**Background**

We supply drive units to builders of X-ray stands. They need a geared motor unit that turns the stand's C-arm through the stand's own last transmission stage. Service engineers exchange it as one unit, so it must arrive complete, with its plugs.

**Goals**

- Output torque 20 N m at 225°/s in moves of a few seconds, and 32 N m as a short peak.
- Travel 2,880° each way from the middle. The stand must know the position as soon as power returns, without a reference run.
- With power off, hold at least 60 N m.
- The shaft end carries 446 N radially and 226 N axially toward the unit.
- No grease may escape, in any mounting position.
- Parts that wear out in normal use can be changed without opening the gears.
- Mass at most 7 kg, for one person to lift into place.

**Constraints**

- Room in front of the mounting face: 350 mm high, 160 mm wide, 160 mm deep.
- Mounting face: spigot Ø47.6 x 4, four M5 threads on Ø70, and two Ø9 holes on Ø91, 18.5° below the horizontal on either side.
- Shaft end: Ø15 h6 x 51, DIN 6885 key 5 x 5 x 40, tapped centre M5.
- The stand's amplifier has two power wires: 24 V DC for a 160 W motor, limited to 14 A. A second 24 V output drops together with it when the stop circuit opens. Position is read as a voltage on a 10 V reference.
- Plugs: 15-way D-sub for power, 9-way D-sub for position, three-way nylon at 6.35 mm pitch for the second output.
- Indoor hospital rooms.
- 400 units a year. Unit cost at most €900, tooling at most €30,000.
- The maker is a machine shop with a sand foundry. It can't grind threads and has no unscrewing moulds.

The designer's answer:

**What the stand asks of the shaft**

225°/s is 37.5 rpm. At 20 N m that is 79 W of output, so a 160 W motor leaves about half for losses. A 24 V motor of this size runs well at 3,000 rpm, which sets the reduction: 3,000 / 37.5 = 80.

At the shaft end, 446 N and 32 N m act together. The weakest section outside the gearbox is the start of the keyway, 44.5 mm from the end. Bending is 19.8 N m / 259 mm³ = 77 MPa and torsion 32 N m / 591 mm³ = 54 MPa, together about 120 MPa. Trebled for the keyway's notch, that is 360 MPa; heat-treated 42CrMo4 bears about 500 MPa in reversed bending.

**Turning the corner within 160 mm**

A motor in line with the output would be simplest, but motor and brake alone are 197.5 mm long and the room is 160 mm deep. The motor therefore stands at right angles to the output, along the 350 mm side.

A single 80:1 worm stage could do the whole job. With one thread on the same Ø15 worm, its lead angle falls to 4.6° and its efficiency to about 48% at a friction of 0.08. Rated load would need 20 / 80 / 0.48 = 0.52 N m from a motor that gives 0.51. Its wheel would also be Ø96.

I split the ratio instead: a two-start worm on 40 teeth (20:1), then a 16-tooth pinion on a 64-tooth gear (4:1). The worm's lead angle is 9.1° and the whole train reaches about 62%.

| | Needed, with seal drag | Available |
|---|---|---|
| 20 N m at 225°/s | about 0.44 N m | 0.51 N m (160 W at 3,000 rpm) |
| 32 N m peak | about 0.68 N m | at least 0.83 N m (0.51 N m x 14 A / 8.6 A rated) |

**A motor for two wires**

A brushless motor would need its own electronics between the amplifier and the windings. A brushed one takes the two wires directly and costs less. It has four ferrite magnets bonded into a steel tube and four brushes on a Ø24 commutator. The brushes wear, so each sits under a screwed cap on the outside of the motor.

The brush sleeves and caps are moulded nylon, which insulates the live brass guides from the housing. Their threads are cut after moulding, since we have no unscrewing mould.

**Holding with the power off**

A 9.1° lead angle is larger than the friction angle of about 5°, so the worm doesn't lock itself. A spring-applied brake sits on the motor's far end, where the torque is smallest: 60 / 80 = 0.75 N m. I take a 1.5 N m unit, which gives 1.5 x 80 = 120 N m at the output. Its coil runs from the second 24 V output, so the stop circuit closes it.

**Gears and bearings**

The shop can't grind the worm, so worm and bronze wheel are bought as a matched set. Pinion and gear are our own, module 1, in case-hardened 16MnCr5. At peak the tooth force is 32 N m / 0.032 m = 1,000 N on a 12 mm face. Flank pressure is near 1,200 MPa, an estimate still to be tested, and unhardened steel wouldn't last. Sixteen teeth would be slightly undercut, so the pinion is shifted by +0.4 and the gear by -0.4, which keeps the centres at 40 mm.

The output runs in a 6002 in front and a 6003 in the rear flange, 73 mm apart. With the shaft-end load and the peak gear force (1,064 N with its radial part) added directly, the 6003 carries 446 x 143/73 + 1,064 x 32/73 = 1.34 kN, under half its static rating. If the gear force points the other way, the shaft bends most at the gear's keyway: 33 N m / 323 mm³ = 102 MPa, or about 130 MPa with torsion. The axial load passes from the shaft's shoulder through the gear to the 6002 and a lip in the housing.

The worm overhangs its bearing. That 6002 is held both ways, by a lip and a circlip, and takes the worm's thrust. The motor's lower bearing floats on a wave washer.

**One gear housing, open at the side**

A housing split through the shafts would be easy to fill, but both halves would have to be dowelled and bored together. I use one casting with an opening in its left side. Each wheel goes in through it and its shaft is pushed through from the rear. Both bores of the intermediate shaft are then cut in one piece, and the output flange centres on a Ø42 spigot.

The gear housing, output flange, motor flange and brush housing are sand cast in A356, then machined. Die casting would give thinner walls, but four dies would use up more than the €30,000. Iron would add well over a kilogram and break the mass limit. The gear housing's walls are a little over 3 mm at the lobe and drum, and stand at least 2.2 mm off the gears.

Smaller pieces follow the same volume: shafts, magnet tube and brake plate are turned, the brake cover is spun, and the bracket and side cover are laser-cut.

**Knowing the position at power-up**

An incremental encoder on the motor would lose count with the power. A ten-turn potentiometer keeps its reading, but the output makes 16 turns. A toothed belt from 28 to 48 teeth brings these down to 9.33, leaving a third of a turn at each end. The potentiometer's plate slides on two slots to tension the belt.

**Plugs and cables**

One galvanised bracket carries the three plugs and the sensor. A spacer ties it to the motor's collar, closer to the power plug than the cover screws are.

The motor cable has twelve cores of 0.34 mm², six to each pole, so a contact carries 14 / 6 = 2.3 A of its 5 A. The cable enters through a gland with a saddle clamp. The brake leads are tied to it, and the sensor cable is tied to the bracket.

**Keeping grease in**

Lip seals close the output at both ends and the motor shaft below the worm. O-rings seal both Ø42 spigots, rubber caps the intermediate bores, and a gasket the side cover.

**Assembly and service**

1. Build the motor on its flange. Pins and notches line up the magnets with the brushes, so nobody times it by hand. Two long screws clamp flange, tube and brush housing. The brake and its cover follow.
2. Fit the intermediate shaft through the worm wheel, then the output shaft through its gear.
3. Push the motor straight in; the worm rolls the wheel round. Tighten four M5 screws.
4. Set the shims. All three in the gearbox can be reached from outside until the caps and output flange go on.
5. Fit the flange and seals, add grease, and close the side.
6. Fit bracket, plugs and sensor. Set output and potentiometer to mid travel, fit the belt and tighten.

For new brushes, only the four caps come off.

**Check against the brief**

| Target | Verdict |
|---|---|
| 20 N m at 225°/s | Met by calculation: 0.44 of 0.51 N m; efficiency to be tested |
| 32 N m peak | Met by calculation for the motor: 0.68 of at least 0.83 N m; the gear teeth's life to be tested |
| ±2,880°, known at power-up | Met: 9.33 of 10 turns |
| Hold 60 N m | Met by calculation: brake 120 N m; the 6201 carries about 1.4 of 3.1 kN |
| 446 N and 226 N on the shaft | Met by calculation: at peak torque, about 130 MPa at the worst section, or 390 of about 500 MPa with its notch; 1.34 of 3.25 kN on the 6003; 1.03 kN radially and 226 N axially on the 6002, rated 2.85 kN at rest |
| No grease escapes | To be tested in all positions |
| Wear parts | Met for brushes, brake, belt, sensor and the output's two seals, which come out from outside; missed for the motor's seal, which needs the motor off the gearbox and the worm off its shaft. The buyer must say whether we may change it at our works, since the unit is exchanged whole |
| 7 kg | Estimated at 6.3 kg; to be weighed |
| 350 x 160 x 160 mm | Met: about 312 x 145 x 145 mm, cable loop included |
| Mounting face, shaft end, supply, plugs | Met as specified |
| Indoor hospital rooms | Not shown: a capacitor damps the brushes' radio interference, but what remains must be measured |
| €900 and €30,000 | Not costed; bought parts, castings, machining and tools must be added up before release; served by sand casting, the brushed motor, the bought worm set and catalogue bearings |

Weak spots:

- There is no slip clutch. The brake can hold 120 N m, and at that load both bearings of the intermediate shaft come close to their static ratings and the bronze teeth pass their usual pressure limit. This stays open: the worm set's maker must confirm that the teeth bear it, or a larger set must be fitted, or the clutch described next must lower the load.
- A brake stop from full speed loads the gears more with a heavier arm, and the brief doesn't give the arm's inertia. It must be tested on the stand. Worm friction passes only tan 4.1° / tan 9.1° = 45% of the arm's torque on to the brake, so the gears could see 120 / 0.45 = 267 N m before it slips, or more if friction is higher, and broken teeth would let the arm swing free. Before that test, the load must be worked out from the arm's inertia and the worm's highest friction; if it exceeds 120 N m, the output gear needs a clutch that slips between 60 and 120 N m, which costs room and money.
- Position depends on one belt. If it breaks, the stand loses its reading. The voltage then stays where it was and the arm could be driven into someone, so the stand must open its stop circuit when the reading no longer follows the motor's voltage; this has to be agreed with its builder and tested with the belt off.

The model below doesn't include any of these changes yet. It can't be released until the stand watches the belt, a brake stop is shown to put no more than 120 N m on the gears, with the clutch if need be, the worm set is cleared for the load that remains, cost and radio interference are shown to be within their limits, and the buyer has agreed that the seal is changed at our works.

design.py (build123d, millimetres) builds the pieces and their assembly, and ends with product, the parts list, where each made piece names the folder of its shop programs. Its other words: bodies: what moves as one, the first standing still; joins: how the copies of a body hold; joints: a tree, each at 0 in the pose drawn; couples: gears, screws, belts and cables; cables: drawn only; order: each copy with the way it comes from, and how far; show: about six seconds of the product at work; stands: false if it is held, hung or bolted down; mounted: what a wall, door or bench holds; part_of: the larger machine; in_place: wound, tied or threaded where it sits; carries: the load of its use; yearly: how many are made in a year; spec: the ratings, loads, sizes and flows of such a product; drives: what moves each axis; tools: tool points with their payload. Part 1 of 4:

FILE: design.py
"""C-arm rotation motor assembly: brushed DC motor, spring brake, worm and spur gearbox, belt-driven potentiometer."""
import functools
import math

from build123d import *


# Axes. The motor stands on the z axis; the output, intermediate and sensor shafts run along y.
OUTPUT_Z = 259
WORM_CENTRES, SPUR_CENTRES = 31.5, 40
INT_X, INT_DZ = WORM_CENTRES, -math.sqrt(SPUR_CENTRES**2 - WORM_CENTRES**2)
INT_Z = OUTPUT_Z + INT_DZ
OUTPUT_RANGE = 2880  # each way; leaves a third of a turn at both ends of the potentiometer

# Shop standards
DRAFT, STOCK, ROOT_R, LEAD_IN = 1.2, 1.5, 2.2, 0.5
TAN_DRAFT = math.tan(math.radians(DRAFT))
MOULD_DRAFT = 0.8
PITCH = {3: 0.5, 4: 0.7, 5: 0.8}
CLEARANCE = {3: 3.4, 4: 4.5, 5: 5.5}
DRILL_POINT = 118
RELIEF_W, RELIEF_DEPTH = 1.1, 0.2  # undercut at the shoulders of seats
CENTRE_D = 3  # centre holes in the shafts' ends, 60 degrees
CONE_RISE, CONE_ANGLE = 1, 20  # DIN 3760 lead-in before a seal's track

# Catalogue parts
B6900, B6201, B6002, B6003 = (10, 22, 6), (12, 32, 10), (15, 32, 9), (17, 35, 10)  # bore, outside, width; sealed, and greased for life
SEAL_14, SEAL_15, SEAL_17 = (14, 35, 7), (15, 32, 7), (17, 30, 7)
SEAL_DEPTH = 7
FRONT_CAP, REAR_CAP = (22, 4), (32, 5)  # end caps of the intermediate bore
WAVE_22 = (21.6, 17.8, 0.3, 1.2)  # outside, inside, sheet, working height; 2.06 high when free
OUTPUT_SHIM, PINION_SHIM, END_PLAY = (30, 34.8, 0.5), (26, 31.8, 0.5), 0.1  # each lies behind its shaft's rear bearing, and is picked for this play
WHEEL_SHIM, WHEEL_RING = (17, 21.8, 0.5), (10.05, 16, 1)  # the shim is picked to centre the wheel's throat on the worm
CLIP_22, CLIP_32 = (23, 1, 4.2, 2.5, 2, 5.1), (33.7, 1.2, 5.4, 3.2, 2.5, 6.6)  # DIN 472: groove, thickness, lug, back, hole, gap
CLIP_8, CLIP_15 = (7.6, 0.8, 3.2, 1.5, 1.2, 1.8), (14.3, 1, 3.6, 2.2, 1.7, 3.3)  # DIN 471, likewise
CLIP_PLAY = 0.1
KEY_DEPTHS = {2: (1.2, 1), 5: (3, 2.3)}  # DIN 6885: in the shaft, in the hub
KEY_FIT, KEY_PLAY = 0.03, 0.02  # the shafts' keyways are this much narrower than their keys, the hubs' this much wider
WORM_PIN, TUBE_PIN = (2.5, 12), (2, 10)  # ISO 8752 spring pins
SPIGOT_D, SPIGOT_PLAY, SPIGOT_L = 42, 0.03, 6  # of the motor flange and the output flange
ORING_BORE, ORING_CORD = 39, 1.5
ORING_GROOVE_D, ORING_GROOVE_W, ORING_AT = 39.6, 2, 3  # squeezes the cord by a fifth; its middle, from the joint face
WASHER_3, WASHER_5, SPRING_WASHER = (3.2, 7, 0.5), (5.3, 10, 1), (4.6, 7.6, 0.9)
SPACER, COUNTERSINK_3 = (3.2, 6, 6), 6
CLINCH_HOLE, CLINCH_SHANK, CLINCH_BODY = 4.2, 0.9, (6.3, 1.5)

# Gears
PRESSURE_ANGLE, BACKLASH = 20, 0.08
# Worm and wheel are a matched set to DIN 3975, form ZA, right hand. It is bought, as the shop grinds no thread and hobs no throat
WORM_MODULE, WORM_STARTS, WHEEL_TEETH, TIP_CLEARANCE = 1.2, 2, 40, 0.24
WHEEL_D = WHEEL_TEETH * WORM_MODULE
WORM_D, WORM_PITCH = 2 * WORM_CENTRES - WHEEL_D, math.pi * WORM_MODULE
WORM_LEAD = WORM_STARTS * WORM_PITCH
WORM_TIP_D, WORM_ROOT_D = WORM_D + 2 * WORM_MODULE, WORM_D - 2 * (WORM_MODULE + TIP_CLEARANCE)
WORM_L, WORM_BORE, WORM_HUB_D, WORM_HUB_L = 20, 9, 12, 8
WORM_SEAT_Z = INT_Z - WORM_L / 2 - WORM_HUB_L
WORM_PIN_Z = WORM_SEAT_Z + WORM_HUB_L / 2
WHEEL_TIP_D, WHEEL_W, WHEEL_BORE, WHEEL_HUB_D, WHEEL_HUB_L = 51, 10, 14, 25, 20
SPUR_MODULE, PINION_TEETH, GEAR_TEETH, SHIFT = 1, 16, 64, 0.4
PINION_TIP_D, GEAR_TIP_D = SPUR_MODULE * (PINION_TEETH + 2 + 2 * SHIFT), SPUR_MODULE * (GEAR_TEETH + 2 - 2 * SHIFT)
GEAR_BORE, GEAR_MOUTH, GEAR_HUB_D, GEAR_NOSE_D, NOSE_L = 16, 1, 24, 20.2, 0.5
SLIDE_FIT, BEARING_FIT, CORE_FIT = 0.01, 0.01, 0.03  # hubs and seal tracks, off the shaft; m5 seats and the armature's knurled seats, onto it
MESH_ANGLE = math.degrees(math.atan2(-INT_DZ, INT_X))
OUTPUT_PHASE = (MESH_ANGLE + (MESH_ANGLE + 180 - 180 / PINION_TEETH) * PINION_TEETH / GEAR_TEETH + 180 / GEAR_TEETH) % (360 / GEAR_TEETH) - 180 / GEAR_TEETH

# Stations along y in the gearbox
BOSS_Y, FRONT_Y, ROOM_FRONT_Y, INNER_BOSS_Y = -28, -21, -17, -10.5
ROOM_REAR_Y, REAR_Y, JOINT_Y = 26, 30, 43
PINION_Y, GEAR_Y = (WHEEL_HUB_L / 2, 25), (11, 23)
OUT_FRONT_BEARING_Y, LIP_D = INNER_BOSS_Y - B6002[2], 28.5
INT_BOSS_Y = -WHEEL_HUB_L / 2 - WHEEL_RING[2]
INT_FRONT_BEARING_Y, INT_REAR_BEARING_Y = INT_BOSS_Y - B6900[2], PINION_Y[1]
FRONT_CLIP_Y, REAR_CLIP_Y = INT_FRONT_BEARING_Y - WHEEL_SHIM[2] - CLIP_22[1], INT_REAR_BEARING_Y + B6201[2] + PINION_SHIM[2]
OUT_REAR_BEARING_Y = 53

# Gear housing, about the output axis
SIDE_X, TOP_DZ, LOBE_R, SLOPE, EDGE_R = -35, 40.3, 31.4, 41, 3
ROOM_TOP_DZ, ROOM_R, SILL_DZ, SILL_X = 36.3, 28, -47, -30  # cored walls stand 2.2 or more off the gears
DRUM_R, DRUM_Y, CHAMBER_R = 38.5, -4, 35.3
LUG_CORNER, LUG_SIZE, LUG_Y = (20.5, 36.7), 12, -8
OUT_BOSS_R, INT_BOSS_R, BOSS_BLEND, BOSS_RIM = 20.3, 14, 4, 2.5
BRIDGE_Y, BRIDGE_WAIST_R = -26.5, 5
INNER_BOSS_WALL = 4
REAR_BOSS_R, INT_REAR_BOSS_R, REAR_WEB, PILLAR_R, FLANGE_SCREW_R, FLANGE_TAP = 25, 19, 26, 5.5, 29, 10
FLANGE_SCREWS = [(FLANGE_SCREW_R * math.cos(k * math.pi / 2), FLANGE_SCREW_R * math.sin(k * math.pi / 2)) for k in range(4)]
CORED_OUT_FRONT, CORED_OUT_REAR, CORED_INT_FRONT, CORED_INT_REAR, CORED_FOOT = 24, 37, 17, 27, 30
PRINT_L, SIDE_PRINT_X = 8, -65  # core prints
FOOT_D, FOOT_Z, FOOT_TOP_Z, SIDE_SHOULDER_Z, REGISTER_DEPTH = 79, 197.5, 208, 206.5, 6.5
LEDGE_Y, LEDGE_Z = -22.5, 205.5  # the foot is milled flat under the motor screws
MOTOR_SCREW_R, MOTOR_SCREW_ANGLE = 32.5, 30
MOTOR_SCREW_X = MOTOR_SCREW_R * math.sin(math.radians(MOTOR_SCREW_ANGLE))
EAR_Y, EAR_R = 50, 7  # the rear screws stand clear of the housing
MOTOR_SCREWS = [(side * MOTOR_SCREW_X, y) for y in (-MOTOR_SCREW_R * math.cos(math.radians(MOTOR_SCREW_ANGLE)), EAR_Y) for side in (1, -1)]

# Side cover and gasket: y, and z from the output axis
GASKET_T, COVER_T, COVER_RIM_T, COVER_STEP_DZ, COVER_CORNER = 0.4, 4.76, 2, 24, 2
COVER_BOTTOM_DZ, COVER_TOP_DZ = -52, 40
COVER_SCREW_Y, COVER_SCREW_DZ = (-15.5, 24.5), (35, -23, -47)
COVER_SCREWS = [(y, COVER_SCREW_DZ[0]) for y in COVER_SCREW_Y]
BRACKET_SCREWS = [(COVER_SCREW_Y[0], COVER_SCREW_DZ[1]), *[(y, COVER_SCREW_DZ[2]) for y in COVER_SCREW_Y]]
COVER_TAP, COVER_BOSS, COVER_BOSS_X = 10, 4.5, -20

# Output flange, from the joint face
FLANGE_D, FLANGE_FRONT, FLANGE_FACE = 105, 22, 29
MOUNT_SPIGOT_D, MOUNT_SPIGOT_L, MOUNT_R, MOUNT_TAP = 47.6, 4, 35, 11
FLANGE_HOLE_D, FLANGE_HOLE_R, FLANGE_HOLE_ANGLE = 9, 45.5, 18.5
FLANGE_HOLES = [(side * FLANGE_HOLE_R * math.cos(math.radians(FLANGE_HOLE_ANGLE)), FLANGE_HOLE_R * math.sin(math.radians(FLANGE_HOLE_ANGLE))) for side in (1, -1)]
RIB_T, RIB_TOP, PAD_CORNER, PAD_SIZE, PAD_TOP = 3.6, 3, (29.5, 35.5), (16, 22), 9
FLANGE_LIP_D, FLANGE_SCREW_SEAT, FLANGE_COUNTERBORE = 26, 22, 9.5

# Output shaft: diameter, and the y at which it ends. The working end is 15 h6 x 51 with a DIN 6885 key and a DIN 332-D tapped centre
SHAFT_FRONT_Y, SHAFT_END_Y, SHAFT_END_L, PULLEY_SEAT_D, PULLEY_SHOULDER_Y = -45, 128, 51, 10, -31
END_THREAD, END_TAP, END_DRILL, END_CENTRE_D = 5, 12.5, 17, 8.1  # for the screw and washer that hold the stand's drive wheel against the shoulder
OUTPUT_STEPS = [(PULLEY_SEAT_D - SLIDE_FIT, PULLEY_SHOULDER_Y), (SEAL_15[0] - SLIDE_FIT, OUT_FRONT_BEARING_Y - RELIEF_W / 2), (B6002[0] + BEARING_FIT, INNER_BOSS_Y + NOSE_L), (GEAR_BORE - SLIDE_FIT, GEAR_Y[1]),
                (21, OUT_REAR_BEARING_Y), (B6003[0] + BEARING_FIT, OUT_REAR_BEARING_Y + B6003[2] + RELIEF_W / 2), (SEAL_17[0] - SLIDE_FIT, SHAFT_END_Y - SHAFT_END_L), (15, SHAFT_END_Y)]
OUTPUT_RELIEFS = [(B6002[0], OUT_FRONT_BEARING_Y - RELIEF_W), (GEAR_BORE, GEAR_Y[1] - RELIEF_W), (B6003[0], OUT_REAR_BEARING_Y), (B6003[0], OUT_REAR_BEARING_Y + B6003[2])]
GEAR_KEY, OUTPUT_KEY = (5, 28, 6.5), (5, 40, 103.5)  # width, length, middle
SET_SCREW_Y, FLAT_L, FLAT_DEPTH = -35.3, 6.35, 0.5

# Pinion shaft
PINION_STEPS = [(B6900[0] + BEARING_FIT, -WHEEL_HUB_L / 2), (WHEEL_BORE - SLIDE_FIT, PINION_Y[0]), (PINION_TIP_D, PINION_Y[1]), (B6201[0] + BEARING_FIT, INT_REAR_BEARING_Y + B6201[2])]
PINION_RELIEFS = [(B6900[0], -WHEEL_HUB_L / 2 - RELIEF_W), (WHEEL_BORE, PINION_Y[0] - RELIEF_W), (B6201[0], INT_REAR_BEARING_Y)]
WHEEL_KEY = (5, 18, -0.2)

# Motor, by heights above the floor
BRAKE_FACE_Z, BRUSH_BASE_Z, BRUSH_Z, TUBE_Z, COLLAR_Z = 43, 51, 68, (91, 162), (178, 186)
MOTOR_FLANGE_D, COLLAR, COLLAR_CORNER, END_HOUSING_D = 78, 70, 4, 70
FLUTE_R, FLUTE_AT = 4.5, 38.6
TUBE_D, TUBE_BORE, TUBE_END_D, TUBE_END_L, TUBE_PLAY = 69, 62, 65, 3, 0.08  # the ends fit their registers H8/f8
TUBE_LEDGE_D, TUBE_NOTCH, TUBE_PIN_X, TUBE_PIN_DEPTH = 61.2, (2.1, 2.8), -31.3, 7.5  # the magnets stand on the ledge; a notch and pin at each end line them up with the brushes
WINDING_ROOM_D, TOP_BEARING_Z, TOP_LIP_D = 49, 184, 27
TIE_R, TIE_SEAT_Z, TIE_PAD_D, POCKET_TOP_Z, POCKET_APEX, POCKET_R = 28.5, 70, 8, 71, 21.5, 3
TIE_SCREW_L, TIE_CLEAR, TIE_TAP = 110, 6, 9.5
BRUSH_STEP_Z, BRUSH_BASE_D = 59, 68.4
BRUSH_FLOOR_Z, BRUSH_ROOM_D, BRUSH_ROOM_Z = 60, 39, 77
BRUSH_ANGLES = (45, 135, 225, 315)
GLAND_X, GLAND_D, GLAND_THREAD, GLAND_PITCH, GLAND_TAP, GLAND_SPOT, GLAND_WAY = 33, 20, 16, 1.5, 6.5, 21, 10
SLEEVE_D, SLEEVE_R = 15, (19.5, 38)
SLEEVE_NOSE_D, SLEEVE_STOP_R, SLEEVE_KEYWAY = 13, 27, (2, 7.3)  # the sleeve stops on the step of its hole, and a rib in this keyway keeps the brush upright
BRUSH_CAP_D, BRUSH_CAP_TOP_D, BRUSH_CAP_L, BRUSH_CAP_RIBS, BRUSH_CAP_SLOT = 16.5, 15, 5.5, 30, (6, 1.2, 1.2)
BRUSH_THREAD, BRUSH_PITCH, SLEEVE_THREAD_L = 12, 1, 6  # cut after moulding, as the shop has no unscrewing mould
CAP_CORE_D, CAP_ROOF, CAP_NOSE, CAP_RELIEF = 8, 2.6, (10.6, 1), (10.6, 1.5)
GUIDE_D, GUIDE_R, GUIDE_FLATS, GUIDE_FLAT_L = 10.4, 13.7, 7.5, 9  # flats and a knurl key the guide in the sleeve that is moulded round it
CARBON, BRUSH_L, BRUSH_PLATE_D, BRUSH_PLATE_T = (5, 8, 12), 19.1, 10.6, 0.6
SPRING_WIRE, SPRING_D, SPRING_TURNS, SPRING_FREE, SPRING_SEAT = 0.3, 4.1, 12, 24, 1  # 0.1 N/mm: 1.7 N on a new brush, 1.1 N on a worn one
MAGNET_BORE, MAGNET_Z, MAGNET_ARC, GLUE_GAP = 48, (97, 163), 70, 0.05
CORE_D, CORE_Z, CORE_BORE, SLOTS, SLOT_R = 47, (100, 162), 14, 21, (12.5, 21.7)
COMMUTATOR_D, COMMUTATOR_Z, COMMUTATOR_BORE = 24, (62, 80), 12
PLATE_D, PLATE_RECESS, PLATE_BORE, PLATE_SCREW_R, PLATE_COUNTERBORE = 81.6, 2.5, 17, 15.5, (6, 3.5)
LOW_BEARING_Z = BRUSH_BASE_Z - PLATE_RECESS + WAVE_22[3]  # its outer ring floats, and centres the brake plate
LOW_LIP_D, LOW_FLOAT = 19, 0.6

# Armature shaft: diameter, and the z at which it ends
ARMATURE_Z, TRACK_Z, HUB_BORE, HUB_Z = 29, 197, 8, (32, 44)  # the brake's hub lies between a shoulder and a circlip
ARMATURE_STEPS = [(HUB_BORE - SLIDE_FIT, HUB_Z[1]), (B6900[0] + BEARING_FIT, LOW_BEARING_Z + B6900[2]), (COMMUTATOR_BORE + CORE_FIT, COMMUTATOR_Z[1]), (CORE_BORE + CORE_FIT, CORE_Z[1]), (18, TOP_BEARING_Z),
                  (B6002[0] + BEARING_FIT, TRACK_Z), (SEAL_14[0], WORM_SEAT_Z), (WORM_BORE - SLIDE_FIT, INT_Z + WORM_L / 2)]
ARMATURE_CONES = (TRACK_Z, WORM_SEAT_Z)
ARMATURE_RELIEFS = [(HUB_BORE, HUB_Z[1] - RELIEF_W), (B6900[0], LOW_BEARING_Z + B6900[2] - RELIEF_W), (COMMUTATOR_BORE, COMMUTATOR_Z[1] - RELIEF_W), (CORE_BORE, CORE_Z[1] - RELIEF_W),
                    (B6002[0], TOP_BEARING_Z), (WORM_BORE, WORM_SEAT_Z)]
HUB_CLIP_Z, TOP_CLIP_Z = HUB_Z[0] - CLIP_8[1], TOP_BEARING_Z + B6002[2]
BRAKE_KEY = (2, 10, 37.8)

# Spring-applied brake 1.5 N m
BRAKE_D, BRAKE_L, BRAKE_SCREW_R, BRAKE_HOLE, BRAKE_SLEEVE = 76, 32, 33, 4.3, 7
BRAKE_DISC, BRAKE_PLATE, BRAKE_GAP, BRAKE_BORE, HUB_FLATS = 5.5, 4, 0.15, 19, 14
BRAKE_SCREW_ANGLES = (60, 180, 300)
BRAKE_LEAD_Z = 26.6
CAN_D, CAN_H, CAN_T, CAN_CORNER, GROMMET_HOLE = 85, 50, 1.52, 4.6, 8
CAN_SCREW_Z, CAN_SCREW_ANGLES, CAN_TAP = 46.3, (50, 230), 5.5
LABEL_T, TYPE_LABEL, WARNING_LABEL = 0.15, (137, -32, 84, 26), (27.7, -89, 82, 40)  # height and bearing of the middle, arc, size upward
CAPACITOR, VARISTOR, VARISTOR_R = (3.5, 7.2, 7.5), (9, 9, 3.5), 28

# Sensor belt, 2 mm pitch
BELT_PITCH, BELT_TEETH, BELT_W, BELT_Y, BELT_BACK, BELT_LAND = 2, 97, 4, -41.5, 0.45, 0.25
BELT_TOOTH = [(0.22, 0.7), (0.48, 0.47), (0.68, 0)]
LARGE_TEETH, SMALL_TEETH, PULLEY_FACE, BELT_RISE = 48, 28, 5, 4.5
LARGE_R, SMALL_R = (n * BELT_PITCH / (2 * math.pi) for n in (LARGE_TEETH, SMALL_TEETH))
BELT_FREE = BELT_TEETH * BELT_PITCH - math.pi * (LARGE_R + SMALL_R)
BELT_CENTRES = (BELT_FREE + math.sqrt(BELT_FREE**2 - 8 * (LARGE_R - SMALL_R) ** 2)) / 4
BELT_SPREAD = math.asin((LARGE_R - SMALL_R) / BELT_CENTRES)
BELT_RUN = BELT_CENTRES * math.cos(BELT_SPREAD)
SENSOR_X, SENSOR_Z = -BELT_CENTRES * math.cos(math.radians(BELT_RISE)), OUTPUT_Z - BELT_CENTRES * math.sin(math.radians(BELT_RISE))
SMALL_FLANGE_D, LARGE_FLANGE_D, LARGE_BOSS_D = 21, 32.6, 22.8
SMALL_DISH_D, STAKES = 15, 8
POT_D, POT_L, POT_BUSH, POT_SHAFT, POT_TURNS = 22, 32, (6, 0.75, 5), 3, 10  # body and bush
POT_LUGS, POT_LUG_ANGLE, POT_LUG_R = (6, 10, 14, 20, 24, 28), 125, 14

# Sensor plate, about the potentiometer
SENSOR_PLATE_T, SENSOR_LEAN, SENSOR_HOLE = 1.52, 6, 6.2
SENSOR_W, SENSOR_TOP, SENSOR_BOTTOM, SENSOR_CHAMFER, SENSOR_KNEES = 33.4, 17.4, -36.4, 6.7, (-8, -16)
SENSOR_SLOTS, SENSOR_SLOT_L, SENSOR_SLOT_AT, SENSOR_SCREW_AT = (-21.3, -31.3), 16, -0.8, 3.6
SENSOR_SCREW_X = SENSOR_X + SENSOR_SCREW_AT * math.cos(math.radians(SENSOR_LEAN)) + SENSOR_SLOTS[0] * math.sin(math.radians(SENSOR_LEAN))
SENSOR_SCREWS = [(SENSOR_SCREW_X, SENSOR_Z + v / math.cos(math.radians(SENSOR_LEAN)) - (SENSOR_SCREW_X - SENSOR_X) * math.tan(math.radians(SENSOR_LEAN))) for v in SENSOR_SLOTS]

# Bracket: a leg on the side cover, a tab for the sensor, a web before the motor, and the connector plate
SHEET, BEND_R = 1.9, 1.9
LEG_X = SIDE_X - GASKET_T - COVER_T
LEG_REAR_Y, LEG_HEEL_Z, LEG_HOLE = REAR_Y, 204, 4.8
STAY, STAY_TAP, STAY_SPOT = (LEG_X + SPACER[2], -27, sum(COLLAR_Z) / 2), 5.5, 7  # a spacer on the motor's collar takes the force of plugging in
TAB_Y, TAB_X, TAB_Z, TAB_CHAMFER, SLIT_Y = -25.5, -67.5, (214.5, 240.5), 5, -20.5
WEB_Y, WEB_Z, STRIP_X = -41, (165, 212.5), -20.5
PANEL_X, PANEL_EDGE_Y, PANEL_BOTTOM_Z, PANEL_CHAMFER = -0.3, -68.5, 91, 4
PLUG_Y, SENSOR_PLUG_Z, BRAKE_PLUG_Z, MOTOR_PLUG_Z = -55, 196.7, 162.3, 114.4
DSUB_9, DSUB_15 = (25, 30.8, 17.7, 9), (33.3, 39.1, 26, 15)  # IEC 60807 shells E and A: screws, flange, shell, contacts
DSUB_FLANGE_T, DSUB_CUT, DSUB_HOLE = 0.8, (2.8, 11.4), 3.2  # the standard's cut-out is this much longer than the shell, and this wide
NYLON, NYLON_PITCH, NYLON_X = (23.4, 10), 6.35, (-19.8, -8.8, 7.8)
NYLON_PLAY = 0.3
TIE_W, TIE_T, TIE_LOOP, TIE_REACH, TIE_SLOT = 2.5, 1, 3.8, 5.7, (3.5, 1.5)
LEG_TIE = (LEG_X - TIE_REACH, -33, WEB_Z[1] - TIE_LOOP)
PANEL_TIE = (PANEL_X - SHEET + TIE_REACH, -66.8, 201.4)
HEAT_SHRINK_Z = (188.8, 212)
HOOD_L, HOOD_W, HOOD_T, HOOD_NECK, HOOD_NECK_Z, FERRULE_Z = 32.3, 39, 15, 13.4, 84.7, (55.5, 72.5)
HOOD_X = PANEL_X - SHEET
FERRULE_X = HOOD_X - HOOD_L + HOOD_NECK / 2
MOTOR_CABLE_D, SENSOR_CABLE_D = 8.6, 6.6

BASE = (Align.CENTER, Align.CENTER, Align.MIN)
TOP = (Align.CENTER, Align.CENTER, Align.MAX)


# Sketches and cutters that several pieces share
def polar(r, angle):
    return r * math.cos(math.radians(angle)), r * math.sin(math.radians(angle))


def outline(points, plane=Plane.XZ):
    """A closed polygon; on the XZ plane, the half section (radius, z) of a turned piece."""
    area = sum(a[0] * b[1] - b[0] * a[1] for a, b in zip(points, [*points[1:], points[0]]))
    with BuildSketch(plane) as sketch:
        Polygon(*(points if area > 0 else points[::-1]), align=None)
    return sketch.sketch


def steps(start, stations, edge=LEAD_IN, cones=()):
    """The contour (radius, z) of a stepped shaft, with a chamfer on every outer corner, or a long lead-in where its z is listed under cones."""
    def corner(d, other, z, way):
        if d - other < 0.1:
            return [(d / 2, z)]
        r = max(other / 2, d / 2 - CONE_RISE) if z in cones else d / 2 - min(edge, (d - other) / 5)
        return [(r, z), (d / 2, z + way * (d / 2 - r) / math.tan(math.radians(CONE_ANGLE if z in cones else 45)))][::way]

    points = []
    for k, (d, end) in enumerate(stations):
        before, after = (stations[i][0] if 0 <= i < len(stations) else 0 for i in (k - 1, k + 1))
        points += corner(d, before, start, 1) + corner(d, after, end, -1)
        start = end
    return list(dict.fromkeys(points))


def point_length(d, angle=DRILL_POINT):
    return d / 2 / math.tan(math.radians(angle / 2))


def centred(contour, top_d=CENTRE_D):
    """A shaft's half section, with a centre hole in both ends."""
    low, high = contour[0][1], contour[-1][1]
    return outline([(0, low + point_length(CENTRE_D, 60)), (CENTRE_D / 2, low), *contour, (top_d / 2, high), (0, high - point_length(top_d, 60))])


def band(d0, d1, z, width):
    """The section of a groove or ring between two diameters."""
    return outline([(d0 / 2, z), (d1 / 2, z), (d1 / 2, z + width), (d0 / 2, z + width)])


def drilled_depth(d, depth):
    return depth + 2.5 * PITCH[d]


def drilled(d, depth):
    """A blind hole from z = 0 downward, with the drill's point."""
    with BuildPart() as hole:
        revolve(outline([(0, 0), (d / 2, 0), (d / 2, -depth), (0, -depth - point_length(d))]), Axis.Z)
    return hole.part


def tapped(d, depth, floor=None):
    """A blind tapped hole from z = 0 downward, with the rest of its core hole."""
    with BuildPart() as hole:
        add(drilled(d - PITCH[d], floor or drilled_depth(d, depth)))
        Cylinder(d / 2, depth, align=TOP)
    return hole.part


def keyway(key, d):
    """The pocket for a key (width, length, middle) on the +x side of a shaft along z."""
    width, length, middle = key
    with BuildPart() as pocket:
        with BuildSketch(Plane((d / 2 - KEY_DEPTHS[width][0], 0, middle), (0, 0, 1), (1, 0, 0))):
            SlotOverall(length, width - KEY_FIT)
        extrude(amount=width)
    return pocket.part


def key_place(key, d):
    return Plane((d / 2 - KEY_DEPTHS[key[0]][0], 0, key[2]), (0, 0, 1), (1, 0, 0)).location


def teeth(count, module, shift):
    """An involute spur gear's section, with a tooth on +x."""
    pressure, pitch_r = math.radians(PRESSURE_ANGLE), count * module / 2
    base, tip, root = pitch_r * math.cos(pressure), pitch_r + module * (1 + shift), pitch_r - module * (1.25 - shift)
    involute = lambda a: math.tan(a) - a
    thick = module * (math.pi / 2 + 2 * shift * math.tan(pressure)) - BACKLASH
    half = lambda r: math.degrees(thick / 2 / pitch_r + involute(pressure) - involute(math.acos(min(base / r, 1))))
    radii = [root + (tip - root) * k / 4 for k in range(5)]
    with BuildSketch() as sketch:
        with BuildLine():
            for k in range(count):
                a, step = 360 * k / count, 360 / count
                rising, falling = ([polar(r, a + side * half(r)) for r in radii] for side in (-1, 1))
                Spline(*rising)
                RadiusArc(rising[-1], falling[-1], -tip)
                Spline(*falling[::-1])
                RadiusArc(falling[0], polar(root, a + step - half(root)), -root)
        make_face()
    return sketch.sketch


def drafted(sketch, front, rear):
    """A sketch on the XZ plane, drawn to both sides of the parting with draft."""
    with BuildPart() as body:
        extrude(sketch, -front, taper=DRAFT)
        extrude(sketch, -rear, taper=DRAFT)
    return body.part


def boss(x, z, r, y0, y1):
    """A drafted round boss along y, of radius r at y0."""
    with BuildPart() as cone:
        with Locations(Plane((x, y0, z), z_dir=(0, y1 - y0, 0))):
            Cone(r, r - 1.5 * TAN_DRAFT * abs(y1 - y0), abs(y1 - y0), align=BASE)
    return cone.part


def root_fillet(x, z, r, y):
    """The cast fillet round the root of a boss of radius r, which rises toward +y from a wall at y."""
    with BuildPart() as ring:
        with BuildSketch(Plane((x, y, z), (1, 0, 0), (0, 0, 1))) as section:
            Polygon((r - 1, -0.5), (r + ROOT_R + 0.6, -0.5), (r + ROOT_R + 0.6, -0.1), (r, 0.1), (r - 0.4, ROOT_R + 1), (r - 1, ROOT_R + 1), align=None)
            fillet(section.vertices().sort_by_distance((r, 0, 0))[0], ROOT_R)
        revolve(axis=Axis((x, 0, z), (0, 1, 0)))
    return ring.part


def along_y(x, y, z):
    """The place of a piece whose own z axis runs along +y."""
    return Location((x, y, z), (-90, 0, 0))


def facing(at, way, x_dir=None):
    return (Plane(at, x_dir, way) if x_dir else Plane(at, z_dir=way)).location


def radial(r, angle, z=BRUSH_Z, inward=False):
    """The place of a piece whose own z axis points away from the motor's axis, or toward it."""
    return facing((*polar(r, angle), z), (*polar(-1 if inward else 1, angle), 0), (*polar(1, angle + 90), 0))


# Gear housing
def housing_profile(r, top, left, sill=None):
    """Flat top, slope, lobe round the intermediate shaft, flat bottom."""
    dx, dz = polar(r, 90 - SLOPE)
    touch, floor = (INT_X + dx, INT_DZ + dz), INT_DZ - r
    knee = (touch[0] - (top - touch[1]) / math.tan(math.radians(SLOPE)), top)
    bottom = [(left, sill), (SILL_X, sill), (SILL_X + sill - floor, floor)] if sill else [(left, floor)]
    with BuildSketch(Plane.XZ) as sketch:
        with BuildLine():
            Polyline(touch, knee, (left, top), *bottom, (INT_X, floor))
            ThreePointArc((INT_X, floor), (INT_X + r, INT_DZ), touch)
        make_face()
        fillet(sketch.vertices().sort_by_distance((*knee, 0))[0], 2 * EDGE_R)
    return sketch.sketch


def foot_outline(d, z):
    """The joint between motor and gearbox: a disc with two ears at the rear."""
    ear = Vector(MOTOR_SCREW_X, EAR_Y)
    a = math.degrees(math.atan2(ear.Y, ear.X) - math.acos((d / 2 - EAR_R) / ear.length))
    rim, tangent = Vector(polar(d / 2, a)), ear + Vector(polar(EAR_R, a))
    with BuildSketch(Plane.XY.offset(z)) as sketch:
        with BuildLine():
            RadiusArc((0, -d / 2), rim, -d / 2)
            Line(rim, tangent)
            RadiusArc(tangent, (ear.X, EAR_Y + EAR_R), -EAR_R)
            Line((ear.X, EAR_Y + EAR_R), (0, EAR_Y + EAR_R))
            mirror(about=Plane.YZ)
        make_face()
    return sketch.sketch


def blended_boss(x, z, r):
    """A bearing boss on the front face, blended into it and rounded at its rim."""
    h = FRONT_Y - BOSS_Y
    with BuildPart() as part:
        with BuildSketch(Plane((x, FRONT_Y, z), (1, 0, 0), (0, 0, 1))) as section:
            Polygon((0, 1), (0, -h - STOCK), (r - 1.2, -h - STOCK), (r, 0), (r + BOSS_BLEND + 1, 0.3), (r + BOSS_BLEND + 1, 1), align=None)
            fillet(section.vertices().sort_by_distance((r, 0, 0))[0], BOSS_BLEND)
            fillet(section.vertices().sort_by_distance((r, -h - STOCK, 0))[0], BOSS_RIM)
        revolve(axis=Axis((x, 0, z), (0, 1, 0)))
    return part.part


def boss_bridge():
    """The web that joins the two front bosses: waisted, blended into the face and rounded like them."""
    a, b, h, r = OUT_BOSS_R + BRIDGE_WAIST_R, INT_BOSS_R + BRIDGE_WAIST_R, FRONT_Y - BRIDGE_Y, BRIDGE_WAIST_R + 0.2
    along = (SPUR_CENTRES**2 + a**2 - b**2) / (2 * SPUR_CENTRES)
    across = math.sqrt(a**2 - along**2)
    with BuildPart() as waist:
        with BuildSketch(Plane.XZ) as section:
            Polygon((0, -0.4), (r, -0.1), (r + 0.8, h - 0.1), (r + 4, h + 0.3), (0, h + 0.3), align=None)
            fillet(section.vertices().sort_by_distance((r, 0, 0))[0], BOSS_BLEND)
            fillet(section.vertices().sort_by_distance((r, h, 0))[0], 1.5)
        revolve(axis=Axis.Z)
    with BuildPart() as web:
        extrude(outline([(0, 0), (along, -across), (SPUR_CENTRES, 0), (along, across)], Plane.XY.offset(-1)), h + 1)
        with Locations((along, across), (along, -across)):
            add(waist.part, mode=Mode.SUBTRACT)
    return web.part


@functools.cache
def housing_skin():
    """The outside as cast, with stock on the faces that are milled. It parts at y = 0."""
    reach = EAR_Y + 2 * EAR_R
    rise = reach * TAN_DRAFT
    low, high = FOOT_Z - OUTPUT_Z - STOCK, FOOT_TOP_Z - OUTPUT_Z
    with BuildSketch(Plane.XZ) as drum:
        Circle(DRUM_R)
    with BuildSketch(Plane.XZ) as lug:
        with Locations(LUG_CORNER):
            RectangleRounded(LUG_SIZE, LUG_SIZE, 1.5, align=(Align.MAX, Align.MAX))
    with BuildSketch(Plane.XZ.offset(-ROOM_REAR_Y - 1)) as rear:  # bosses of both shafts and four screw pillars
        Circle(REAR_BOSS_R + 0.4)
        with Locations((INT_X, INT_DZ)):
            Circle(INT_REAR_BOSS_R + 1)
        Rectangle(SPUR_CENTRES, REAR_WEB, rotation=-MESH_ANGLE, align=(Align.MIN, Align.CENTER))
        for angle in (0, 90):
            SlotCenterToCenter(2 * FLANGE_SCREW_R, 2 * PILLAR_R + 0.8, rotation=angle)
        with Locations((FLANGE_SCREW_R, 0)):
            Rectangle(2 * PILLAR_R + 0.8, -INT_DZ, align=(Align.CENTER, Align.MAX))
    with BuildPart() as foot:
        extrude(foot_outline(FOOT_D, low - rise), high - low + rise)
        ears = (EAR_Y + EAR_R) * TAN_DRAFT
        extrude(outline([(0, low - ears), (reach, low - ears + rise), (reach, high - rise), (0, high), (-reach, high - rise), (-reach, low - ears + rise)], Plane.YZ), FOOT_D, both=True, mode=Mode.INTERSECT)
    with BuildPart() as skin:
        for sketch, front, radius in ((housing_profile(LOBE_R, TOP_DZ, SIDE_X - 10), FRONT_Y, EDGE_R), (drum.sketch, DRUM_Y, 2), (lug.sketch, LUG_Y, 1)):
            body = drafted(sketch, front, REAR_Y - (EDGE_R - radius) / 2)
            ends = body.faces().filter_by(Axis.Y).sort_by(Axis.Y)
            add(body.fillet(radius, ends[0].edges() + ends[-1].edges()))
        add(blended_boss(0, 0, OUT_BOSS_R))
        add(blended_boss(INT_X, INT_DZ, INT_BOSS_R))
        with Locations(facing((0, FRONT_Y, 0), (0, -1, 0), (INT_X, 0, INT_DZ))):
            add(boss_bridge())
        extrude(rear.sketch, ROOM_REAR_Y + 1 - JOINT_Y - STOCK, taper=DRAFT)
        for x, z, r in ((0, 0, REAR_BOSS_R + 0.4), (INT_X, INT_DZ, INT_REAR_BOSS_R + 1)):
            add(root_fillet(x, z, r, REAR_Y))
        side = SIDE_X - STOCK - REAR_Y * TAN_DRAFT
        extrude(outline([(side, 0), (side + rise, reach), (2 * side, reach), (2 * side, -reach), (side + rise, -reach)], Plane.XY), 2 * LOBE_R, both=True, mode=Mode.SUBTRACT)
        add(foot.part)
    return skin.part


@functools.cache
def housing_room():
    """The sand core: the gear room, the side opening and the cored bores, with their prints."""
    with BuildSketch(Plane.XZ) as chamber:
        Circle(CHAMBER_R)
    with BuildPart() as room:
        body = drafted(housing_profile(ROOM_R, ROOM_TOP_DZ, SIDE_PRINT_X, SILL_DZ), ROOM_FRONT_Y, ROOM_REAR_Y)
        ends = body.faces().filter_by(Axis.Y).sort_by(Axis.Y)
        add(body.fillet(2, ends[0].edges() + ends[-1].edges()))
        extrude(chamber.sketch, -ROOM_REAR_Y, taper=DRAFT)
        for x, z, r in ((0, 0, B6002[1] / 2 + INNER_BOSS_WALL), (INT_X, INT_DZ, B6900[1] / 2 + INNER_BOSS_WALL)):
            add(boss(x, z, r, ROOM_FRONT_Y - 1, INNER_BOSS_Y + STOCK), mode=Mode.SUBTRACT)
            add(root_fillet(x, z, r, ROOM_FRONT_Y), mode=Mode.SUBTRACT)
        for y, z in COVER_SCREWS + BRACKET_SCREWS:
            way, middle = math.copysign(1, y), z == COVER_SCREW_DZ[1]
            z0, z1 = (z - COVER_BOSS, z + COVER_BOSS) if middle else sorted((z - math.copysign(COVER_BOSS, z), z + math.copysign(3 * COVER_BOSS, z)))
            pad = outline([(2 * SIDE_PRINT_X, z0), (COVER_BOSS_X, z0), (COVER_BOSS_X, z1), (2 * SIDE_PRINT_X, z1)], Plane.XZ.offset(-y - way * COVER_BOSS))
            extrude(pad, way * 2 * COVER_BOSS, taper=DRAFT, mode=Mode.SUBTRACT)
        for x, z, d, y in ((0, 0, CORED_OUT_FRONT, BOSS_Y - STOCK - PRINT_L), (0, 0, CORED_OUT_REAR, JOINT_Y + STOCK + PRINT_L),
                           (INT_X, INT_DZ, CORED_INT_FRONT, BOSS_Y - STOCK - PRINT_L), (INT_X, INT_DZ, CORED_INT_REAR, JOINT_Y + STOCK + PRINT_L)):
            add(boss(x, z, d / 2 + 0.8, math.copysign(5, y), y))
        end = FOOT_Z - OUTPUT_Z - STOCK - 2 * PRINT_L
        revolve(outline([(0, end - 3), (CORED_FOOT / 2, end), (CORED_FOOT / 2, SILL_DZ), (0, SILL_DZ)]), Axis.Z)
    return room.part


def make_gear_housing():
    foot_z, far = FOOT_Z - OUTPUT_Z, 200
    out_r, front_r, rear_r, spigot_r, c = B6002[1] / 2, B6900[1] / 2, B6201[1] / 2, SPIGOT_D / 2, LEAD_IN
    with BuildPart() as housing:
        add(housing_skin())
        add(housing_room(), mode=Mode.SUBTRACT)
        # Milled faces: bosses, rear joint, foot, side
        with Locations((0, BOSS_Y, FOOT_TOP_Z - OUTPUT_Z + 1)):
            Box(far, far, far, align=(Align.CENTER, Align.MAX, Align.MIN), mode=Mode.SUBTRACT)
        split(bisect_by=Plane((0, 0, foot_z), z_dir=(0, 0, 1)))
        with Locations((0, JOINT_Y, FOOT_TOP_Z - OUTPUT_Z)):
            Box(far, far, far, align=(Align.CENTER, Align.MIN, Align.MIN), mode=Mode.SUBTRACT)
        with Locations((SIDE_X, 0, SIDE_SHOULDER_Z - OUTPUT_Z)):
            Box(far, far, far, align=(Align.MAX, Align.CENTER, Align.MIN), mode=Mode.SUBTRACT)
        # Output bore: seal, lip, front bearing, face of the inner boss, register of the flange
        seal, lip = BOSS_Y + SEAL_DEPTH, OUT_FRONT_BEARING_Y
        revolve(outline([(0, BOSS_Y), (out_r + c, BOSS_Y), (out_r, BOSS_Y + c), (out_r, seal), (LIP_D / 2, seal), (LIP_D / 2, lip), (out_r, lip), (out_r, INNER_BOSS_Y - c), (out_r + c, INNER_BOSS_Y),
                         (spigot_r, INNER_BOSS_Y), (spigot_r, JOINT_Y - c), (spigot_r + c, JOINT_Y), (0, JOINT_Y)], Plane.XY), Axis.Y, mode=Mode.SUBTRACT)
        # Intermediate bore: front seat, face of the inner boss, rear seat, two circlip grooves
        plane, axis = Plane((INT_X, 0, INT_DZ)), Axis((INT_X, 0, INT_DZ), (0, 1, 0))
        revolve(outline([(0, BOSS_Y), (front_r + c, BOSS_Y), (front_r, BOSS_Y + c), (front_r, INT_BOSS_Y), (rear_r, INT_BOSS_Y), (rear_r, JOINT_Y - c), (rear_r + c, JOINT_Y), (0, JOINT_Y)], plane), axis, mode=Mode.SUBTRACT)
        for clip, y in ((CLIP_22, FRONT_CLIP_Y), (CLIP_32, REAR_CLIP_Y)):
            with Locations(along_y(INT_X, y + clip[1] / 2, INT_DZ)):
                Cylinder(clip[0] / 2, clip[1] + CLIP_PLAY, mode=Mode.SUBTRACT)
        # Register and screws of the motor
        revolve(outline([(0, foot_z), (spigot_r + c, foot_z), (spigot_r, foot_z + c), (spigot_r, foot_z + REGISTER_DEPTH), (0, foot_z + REGISTER_DEPTH)]), Axis.Z, mode=Mode.SUBTRACT)
        with Locations(*[(x, y, LEDGE_Z - OUTPUT_Z) for x, y in MOTOR_SCREWS]):
            Cylinder(CLEARANCE[5] / 2, LEDGE_Z - FOOT_Z, align=TOP, mode=Mode.SUBTRACT)
        for y, side in ((LEDGE_Y, Align.MAX), (JOINT_Y, Align.MIN)):
            with Locations((0, y, LEDGE_Z - OUTPUT_Z)):
                Box(FOOT_D, far, 4, align=(Align.CENTER, side, Align.MIN), mode=Mode.SUBTRACT)
        with Locations(*[along_y(x, JOINT_Y, z) for x, z in FLANGE_SCREWS]):
            add(tapped(5, FLANGE_TAP), mode=Mode.SUBTRACT)
        with Locations(*[facing((SIDE_X, y, z), (-1, 0, 0)) for y, z in COVER_SCREWS + BRACKET_SCREWS]):
            add(tapped(4, COVER_TAP), mode=Mode.SUBTRACT)
    return housing.part


def cover_outline():
    """The side cover in the flat: x is the product's y, y is the height from the output axis."""
    with BuildSketch() as sketch:
        with Locations((FRONT_Y, COVER_BOTTOM_DZ)):
            RectangleRounded(REAR_Y - FRONT_Y, COVER_TOP_DZ - COVER_BOTTOM_DZ, COVER_CORNER, align=(Align.MIN, Align.MIN))
        with Locations(*COVER_SCREWS, *BRACKET_SCREWS):
            Circle(CLEARANCE[4] / 2, mode=Mode.SUBTRACT)
    return sketch.sketch


def make_side_cover():
    with BuildPart() as cover:
        extrude(cover_outline(), COVER_T)
        with Locations((0, COVER_STEP_DZ, 0)):  # the outer face, on z = 0, steps back at the top
            Box(4 * REAR_Y, COVER_TOP_DZ, COVER_T - COVER_RIM_T, align=(Align.CENTER, Align.MIN, Align.MIN), mode=Mode.SUBTRACT)
    return cover.part


def make_cover_gasket():
    with BuildPart() as gasket:
        extrude(cover_outline(), GASKET_T)
        with BuildSketch() as window:
            with Locations((ROOM_FRONT_Y, COVER_SCREW_DZ[2] + COVER_BOSS + 1)):
                Rectangle(ROOM_REAR_Y - ROOM_FRONT_Y, COVER_SCREW_DZ[0] - COVER_SCREW_DZ[2] - 2 * COVER_BOSS - 2, align=(Align.MIN, Align.MIN))
            with Locations(BRACKET_SCREWS[0]):
                Rectangle(2 * COVER_BOSS + 2, 2 * COVER_BOSS + 2, mode=Mode.SUBTRACT)
            fillet(window.vertices(), COVER_CORNER)
        extrude(amount=GASKET_T, mode=Mode.SUBTRACT)
    return gasket.part


# Output flange
FLANGE_SHOULDER = OUT_REAR_BEARING_Y + B6003[2] + END_PLAY + OUTPUT_SHIM[2] - JOINT_Y
FLANGE_END = FLANGE_FACE + MOUNT_SPIGOT_L
MOUNT_HOLES = [polar(MOUNT_R, a) for a in range(45, 360, 90)]
SPIGOT_R = (SPIGOT_D - SPIGOT_PLAY) / 2


@functools.cache
def output_flange_casting():
    """Disc, hub, four screw pillars, four ribs and four pads. It parts on the disc's rear face."""
    parting = FLANGE_FACE + STOCK
    with BuildPart() as casting:
        with BuildSketch(Plane.XZ) as section:
            Polygon((0, -SPIGOT_L - STOCK), (SPIGOT_R + STOCK, -SPIGOT_L - STOCK), (SPIGOT_R + STOCK + 0.2, -STOCK), (REAR_BOSS_R, -STOCK), (REAR_BOSS_R + 0.7, FLANGE_FRONT), (FLANGE_D / 2 - 0.1, FLANGE_FRONT),
                    (FLANGE_D / 2 + 0.1, parting), (MOUNT_SPIGOT_D / 2 + STOCK + 0.2, parting), (MOUNT_SPIGOT_D / 2 + STOCK, FLANGE_END + STOCK), (0, FLANGE_END + STOCK), align=None)
            fillet(section.vertices().sort_by_distance((REAR_BOSS_R, FLANGE_FRONT, 0))[0], EDGE_R)
            fillet(section.vertices().sort_by_distance((FLANGE_D / 2, FLANGE_FRONT, 0))[0], 1.5)
            fillet(section.vertices().sort_by_distance((MOUNT_SPIGOT_D / 2 + STOCK, parting, 0))[0], ROOT_R)
        revolve(axis=Axis.Z)
        with BuildSketch(Plane.XY.offset(FLANGE_FRONT + 1)) as pillar:
            with Locations((FLANGE_SCREW_R - PILLAR_R / 2, 0)):
                SlotCenterToCenter(PILLAR_R, 2 * PILLAR_R + 1.4)
        with BuildSketch(Plane.YZ.offset(FLANGE_SCREW_R)) as rib:  # with its root fillets
            root = RIB_T / 2 + (FLANGE_FRONT - RIB_TOP) * TAN_DRAFT
            half = [(RIB_T / 2, RIB_TOP), (root, FLANGE_FRONT - 0.1), (root + ROOT_R + 0.6, FLANGE_FRONT + 0.1), (root + ROOT_R + 0.6, FLANGE_FRONT + 1)]
            Polygon(*half, *[(-y, z) for y, z in half[::-1]], align=None)
            fillet([rib.vertices().sort_by_distance((y, FLANGE_FRONT, 0))[0] for y in (root, -root)], ROOT_R)
        with BuildPart(mode=Mode.PRIVATE) as arm:
            extrude(rib.sketch, FLANGE_D / 2 - FLANGE_SCREW_R - 0.5)
            extrude(outline([(FLANGE_SCREW_R + PILLAR_R, RIB_TOP), (FLANGE_D / 2, FLANGE_FRONT + 1.2), (FLANGE_D / 2, RIB_TOP)]), 2 * RIB_T, both=True, mode=Mode.SUBTRACT)
            extrude(pillar.sketch, -FLANGE_FRONT - 1 - STOCK, taper=DRAFT)
        with PolarLocations(0, 4):
            add(arm.part)
        with BuildSketch(Plane.XY.offset(FLANGE_FRONT + 0.1)) as top:
            RectangleRounded(*PAD_SIZE, 2)
        with BuildPart(mode=Mode.PRIVATE) as pad:  # with its root fillet
            extrude(top.sketch, PAD_TOP - FLANGE_FRONT, taper=DRAFT)
            with Locations((0, 0, FLANGE_FRONT + 0.1)):
                Box(PAD_SIZE[0] + 2 * ROOT_R + 0.2, PAD_SIZE[1] + 2 * ROOT_R + 0.2, 1, align=BASE)
            fillet([edge for face in pad.faces() for wire in face.inner_wires() for edge in wire.edges()], ROOT_R)
        with GridLocations(2 * PAD_CORNER[0] - PAD_SIZE[0], 2 * PAD_CORNER[1] - PAD_SIZE[1], 2, 2):
            add(pad.part)
    return casting.part

def make_output_flange():
    c, far, seal = LEAD_IN, FLANGE_D, FLANGE_END - SEAL_DEPTH
    bearing_r, seal_r, mount_r = B6003[1] / 2, SEAL_17[1] / 2, MOUNT_SPIGOT_D / 2
    with BuildPart() as flange:
        add(output_flange_casting())
        revolve(outline([(bearing_r + c, -SPIGOT_L), (SPIGOT_R - c, -SPIGOT_L), (SPIGOT_R, c - SPIGOT_L), (SPIGOT_R, 0), (far, 0), (far, FLANGE_FACE), (mount_r, FLANGE_FACE), (mount_r, FLANGE_END - c), (mount_r - c, FLANGE_END),
                         (seal_r + c, FLANGE_END), (seal_r, FLANGE_END - c), (seal_r, seal), (FLANGE_LIP_D / 2, seal), (FLANGE_LIP_D / 2, FLANGE_SHOULDER), (bearing_r, FLANGE_SHOULDER), (bearing_r, c - SPIGOT_L)]), Axis.Z, mode=Mode.INTERSECT)
        revolve(band(ORING_GROOVE_D, SPIGOT_D, -ORING_AT - ORING_GROOVE_W / 2, ORING_GROOVE_W), Axis.Z, mode=Mode.SUBTRACT)
        with Locations((0, 0, FLANGE_FACE)):
            with Locations(*FLANGE_SCREWS):
                CounterBoreHole(CLEARANCE[5] / 2, FLANGE_COUNTERBORE / 2, FLANGE_FACE - FLANGE_SCREW_SEAT)
            with Locations(*MOUNT_HOLES):
                add(tapped(5, MOUNT_TAP), mode=Mode.SUBTRACT)
            with Locations(*FLANGE_HOLES):
                Hole(FLANGE_HOLE_D / 2)
    return flange.part


# Shafts and gears; those along y have their origin on the motor's centre plane
def make_output_shaft():
    with BuildPart() as shaft:
        revolve(centred(steps(SHAFT_FRONT_Y, OUTPUT_STEPS, cones=[PULLEY_SHOULDER_Y]), END_CENTRE_D), Axis.Z)
        with Locations((0, 0, SHAFT_END_Y)):
            add(tapped(END_THREAD, END_TAP, END_DRILL), mode=Mode.SUBTRACT)
        for d, z in OUTPUT_RELIEFS:
            revolve(band(d - 2 * RELIEF_DEPTH, d + 1, z, RELIEF_W), Axis.Z, mode=Mode.SUBTRACT)
        add(keyway(GEAR_KEY, GEAR_BORE), mode=Mode.SUBTRACT)
        add(keyway(OUTPUT_KEY, OUTPUT_STEPS[-1][0]), mode=Mode.SUBTRACT)
        with Locations((PULLEY_SEAT_D / 2 - FLAT_DEPTH, 0, SET_SCREW_Y)):
            Box(1, PULLEY_SEAT_D, FLAT_L, align=(Align.MIN, Align.CENTER, Align.CENTER), mode=Mode.SUBTRACT)
    return shaft.part


def hub_bore(d, key, z0, z1, mouth):
    """A keyed bore with a lead-in at the end where the shaft enters."""
    with BuildPart() as bore:
        revolve(outline([(0, z0), (d / 2, z0), (d / 2, z1 - mouth), (d / 2 + mouth, z1), (0, z1)]), Axis.Z)
        with Locations((0, 0, z0)):
            Box(d / 2 + KEY_DEPTHS[key][1], key + KEY_PLAY, z1 - z0, align=(Align.MIN, Align.CENTER, Align.MIN))
    return bore.part


GEAR_HUB = [(GEAR_NOSE_D / 2, INNER_BOSS_Y), (GEAR_NOSE_D / 2, INNER_BOSS_Y + NOSE_L), (GEAR_HUB_D / 2, INNER_BOSS_Y + NOSE_L), (GEAR_HUB_D / 2, GEAR_Y[0] - 1), (GEAR_HUB_D / 2 + 1, GEAR_Y[0])]


def make_output_gear():
    with BuildPart() as gear:
        with BuildSketch(Plane.XY.offset(GEAR_Y[0])):
            add(teeth(GEAR_TEETH, SPUR_MODULE, -SHIFT))
        extrude(amount=GEAR_Y[1] - GEAR_Y[0])
        revolve(outline([(0, INNER_BOSS_Y), *GEAR_HUB, (0, GEAR_Y[0])]), Axis.Z)
        add(hub_bore(GEAR_BORE, GEAR_KEY[0], INNER_BOSS_Y, GEAR_Y[1], GEAR_MOUTH), mode=Mode.SUBTRACT)
    return gear.part


def make_pinion_shaft():
    with BuildPart() as shaft:
        revolve(centred(steps(INT_FRONT_BEARING_Y, PINION_STEPS)), Axis.Z)
        with BuildSketch(Plane.XY.offset(PINION_Y[0])):
            Circle(PINION_TIP_D)
            add(teeth(PINION_TEETH, SPUR_MODULE, SHIFT), mode=Mode.SUBTRACT)
        extrude(amount=PINION_Y[1] - PINION_Y[0], mode=Mode.SUBTRACT)
        for d, z in PINION_RELIEFS:
            revolve(band(d - 2 * RELIEF_DEPTH, d + 1, z, RELIEF_W), Axis.Z, mode=Mode.SUBTRACT)
        add(keyway(WHEEL_KEY, WHEEL_BORE), mode=Mode.SUBTRACT)
    return shaft.part


def half_thread(r):
    """Half the thickness of the worm's thread, along its axis, at radius r."""
    return WORM_PITCH / 4 - (r - WORM_D / 2) * math.tan(math.radians(PRESSURE_ANGLE))


def make_worm():
    """From the middle of its thread; the hub points to -z."""
    root, tip, end = WORM_ROOT_D / 2, WORM_TIP_D / 2, WORM_L / 2
    flank = [(r, WORM_PITCH / 2 - half_thread(r)) for r in (root, tip + 0.1)]
    with BuildPart() as groove:
        with BuildLine():
            Helix(WORM_LEAD, WORM_LEAD, root)
        sweep(outline([*flank, *[(r, -z) for r, z in flank[::-1]]]), is_frenet=True)
    with BuildPart() as worm:
        Cylinder(tip, WORM_L)
        chamfer(worm.edges().filter_by(GeomType.CIRCLE), WORM_MODULE)
        for k in range(-1, 3 * WORM_STARTS):
            with Locations((0, 0, k * WORM_PITCH - 1.5 * WORM_LEAD)):
                add(groove.part, mode=Mode.SUBTRACT)
        with Locations((0, 0, -end)):
            Cylinder(WORM_HUB_D / 2, WORM_HUB_L, align=TOP)
        with Locations(facing((0, 0, WORM_SEAT_Z - INT_Z), (0, 0, -1))):
            CounterSinkHole(WORM_BORE / 2, WORM_BORE / 2 + 0.3, counter_sink_angle=90)
        with Locations(facing((0, 0, WORM_PIN_Z - INT_Z), (1, 0, 0))):
            Cylinder(WORM_PIN[0] / 2, WORM_TIP_D, mode=Mode.SUBTRACT)
    return worm.part


def wheel_gap(y):
    """The room that the worm's thread sweeps out of the wheel, in the plane y beside the worm's axis."""
    reach = WORM_TIP_D / 2 + TIP_CLEARANCE
    floor = WORM_CENTRES - math.sqrt(reach**2 - y**2)

    def flank(r, side):
        swing, angles = math.acos(floor / r), []
        for k in range(-100, 101):
            a = swing * k / 100
            x = WORM_CENTRES - r * math.cos(a)
            thread = WORM_LEAD * math.atan2(y, x) / math.tau + side * (half_thread(math.hypot(x, y)) + BACKLASH / 2)
            angles.append(a + (thread - r * math.sin(a)) / (WHEEL_D / 2))
        return polar(r, math.degrees(max(angles) if side > 0 else min(angles)))

    radii = [floor + (WHEEL_TIP_D / 2 + 0.2 - floor) * (k / 6) ** 1.5 for k in range(7)]
    rising, falling = ([flank(r, side) for r in radii] for side in (-1, 1))
    with BuildSketch(Plane.XY.offset(y)) as gap:
        with BuildLine():
            Spline(*rising)
            Line(rising[-1], falling[-1])
            Spline(*falling[::-1])
            Line(falling[0], rising[0])
        make_face()
    return gap.sketch


def make_worm_wheel():
    """Throated, so that the worm bears on it along lines."""
    rim, hub = WHEEL_W / 2, WHEEL_HUB_L / 2
    with BuildPart() as gap:
        loft([wheel_gap((rim + 0.2) * k / 3) for k in range(-3, 4)])
    with BuildPart() as wheel:
        Cylinder(WHEEL_TIP_D / 2, WHEEL_W)
        Torus(WORM_CENTRES, WORM_D / 2 - WORM_MODULE, mode=Mode.SUBTRACT)
        with PolarLocations(0, WHEEL_TEETH, 180 / WHEEL_TEETH):
            add(gap.part, mode=Mode.SUBTRACT)
        revolve(outline([(0, -hub), *steps(-hub, [(WHEEL_HUB_D, hub)]), (0, hub)]), Axis.Z)
        add(hub_bore(WHEEL_BORE, WHEEL_KEY[0], -hub, hub, LEAD_IN), mode=Mode.SUBTRACT)
    return wheel.part


ARMATURE_GROOVES = [*[(d - 2 * RELIEF_DEPTH, z, RELIEF_W) for d, z in ARMATURE_RELIEFS], *[(clip[0], z - CLIP_PLAY / 2, clip[1] + CLIP_PLAY) for clip, z in ((CLIP_8, HUB_CLIP_Z), (CLIP_15, TOP_CLIP_Z))]]


def make_armature_shaft():
    """In the product's coordinates."""
    with BuildPart() as shaft:
        revolve(centred(steps(ARMATURE_Z, ARMATURE_STEPS, cones=ARMATURE_CONES)), Axis.Z)
        for d, z, width in ARMATURE_GROOVES:
            revolve(band(d, d + 1, z, width), Axis.Z, mode=Mode.SUBTRACT)
        add(keyway(BRAKE_KEY, HUB_BORE), mode=Mode.SUBTRACT)
        with Locations(facing((0, 0, WORM_PIN_Z), (1, 0, 0))):
            Cylinder(WORM_PIN[0] / 2, WORM_HUB_D, mode=Mode.SUBTRACT)
    return shaft.part


# Motor flange, from the top of its square collar, where the casting parts
MF_FACE, MF_END, MF_BOTTOM = FOOT_Z - COLLAR_Z[1], FOOT_Z + SPIGOT_L - COLLAR_Z[1], TUBE_Z[1] - COLLAR_Z[1]
MF_SEAT, MF_CLIP = TOP_BEARING_Z - COLLAR_Z[1], TOP_CLIP_Z - CLIP_PLAY / 2 - COLLAR_Z[1]
MF_ROOF, MF_STAY, MOTOR_TAP = COLLAR_Z[0] - COLLAR_Z[1], (*STAY[:2], STAY[2] - COLLAR_Z[1]), 9


@functools.cache
def motor_flange_casting():
    with BuildPart() as casting:
        extrude(foot_outline(MOTOR_FLANGE_D + 0.4, 0), MF_FACE + STOCK, taper=DRAFT)
        with Locations((0, 0, MF_FACE)):
            Cone(SPIGOT_R + STOCK + 0.3, SPIGOT_R + STOCK, SPIGOT_L + STOCK, align=BASE)
        fillet([edge for face in casting.faces() for wire in face.inner_wires() for edge in wire.edges()], ROOT_R)
        with BuildSketch():
            RectangleRounded(COLLAR + 0.6, COLLAR + 0.6, COLLAR_CORNER)
        extrude(amount=MF_ROOF, taper=DRAFT)
        with Locations((0, 0, MF_ROOF)):
            depth = MF_ROOF - MF_BOTTOM + STOCK
            Cone(END_HOUSING_D / 2 - 0.3, END_HOUSING_D / 2 + 0.1, depth, align=TOP)
            with PolarLocations(FLUTE_AT, 4, 45):
                Cone(FLUTE_R + 0.4, FLUTE_R, depth, align=TOP, mode=Mode.SUBTRACT)
            Cone(WINDING_ROOM_D / 2 + 0.3, WINDING_ROOM_D / 2 - 0.4, depth, align=TOP, mode=Mode.SUBTRACT)
        fillet(casting.edges().filter_by(GeomType.CIRCLE).filter_by(lambda e: abs(e.radius - WINDING_ROOM_D / 2 + 0.4) < 0.01), EDGE_R)
    return casting.part
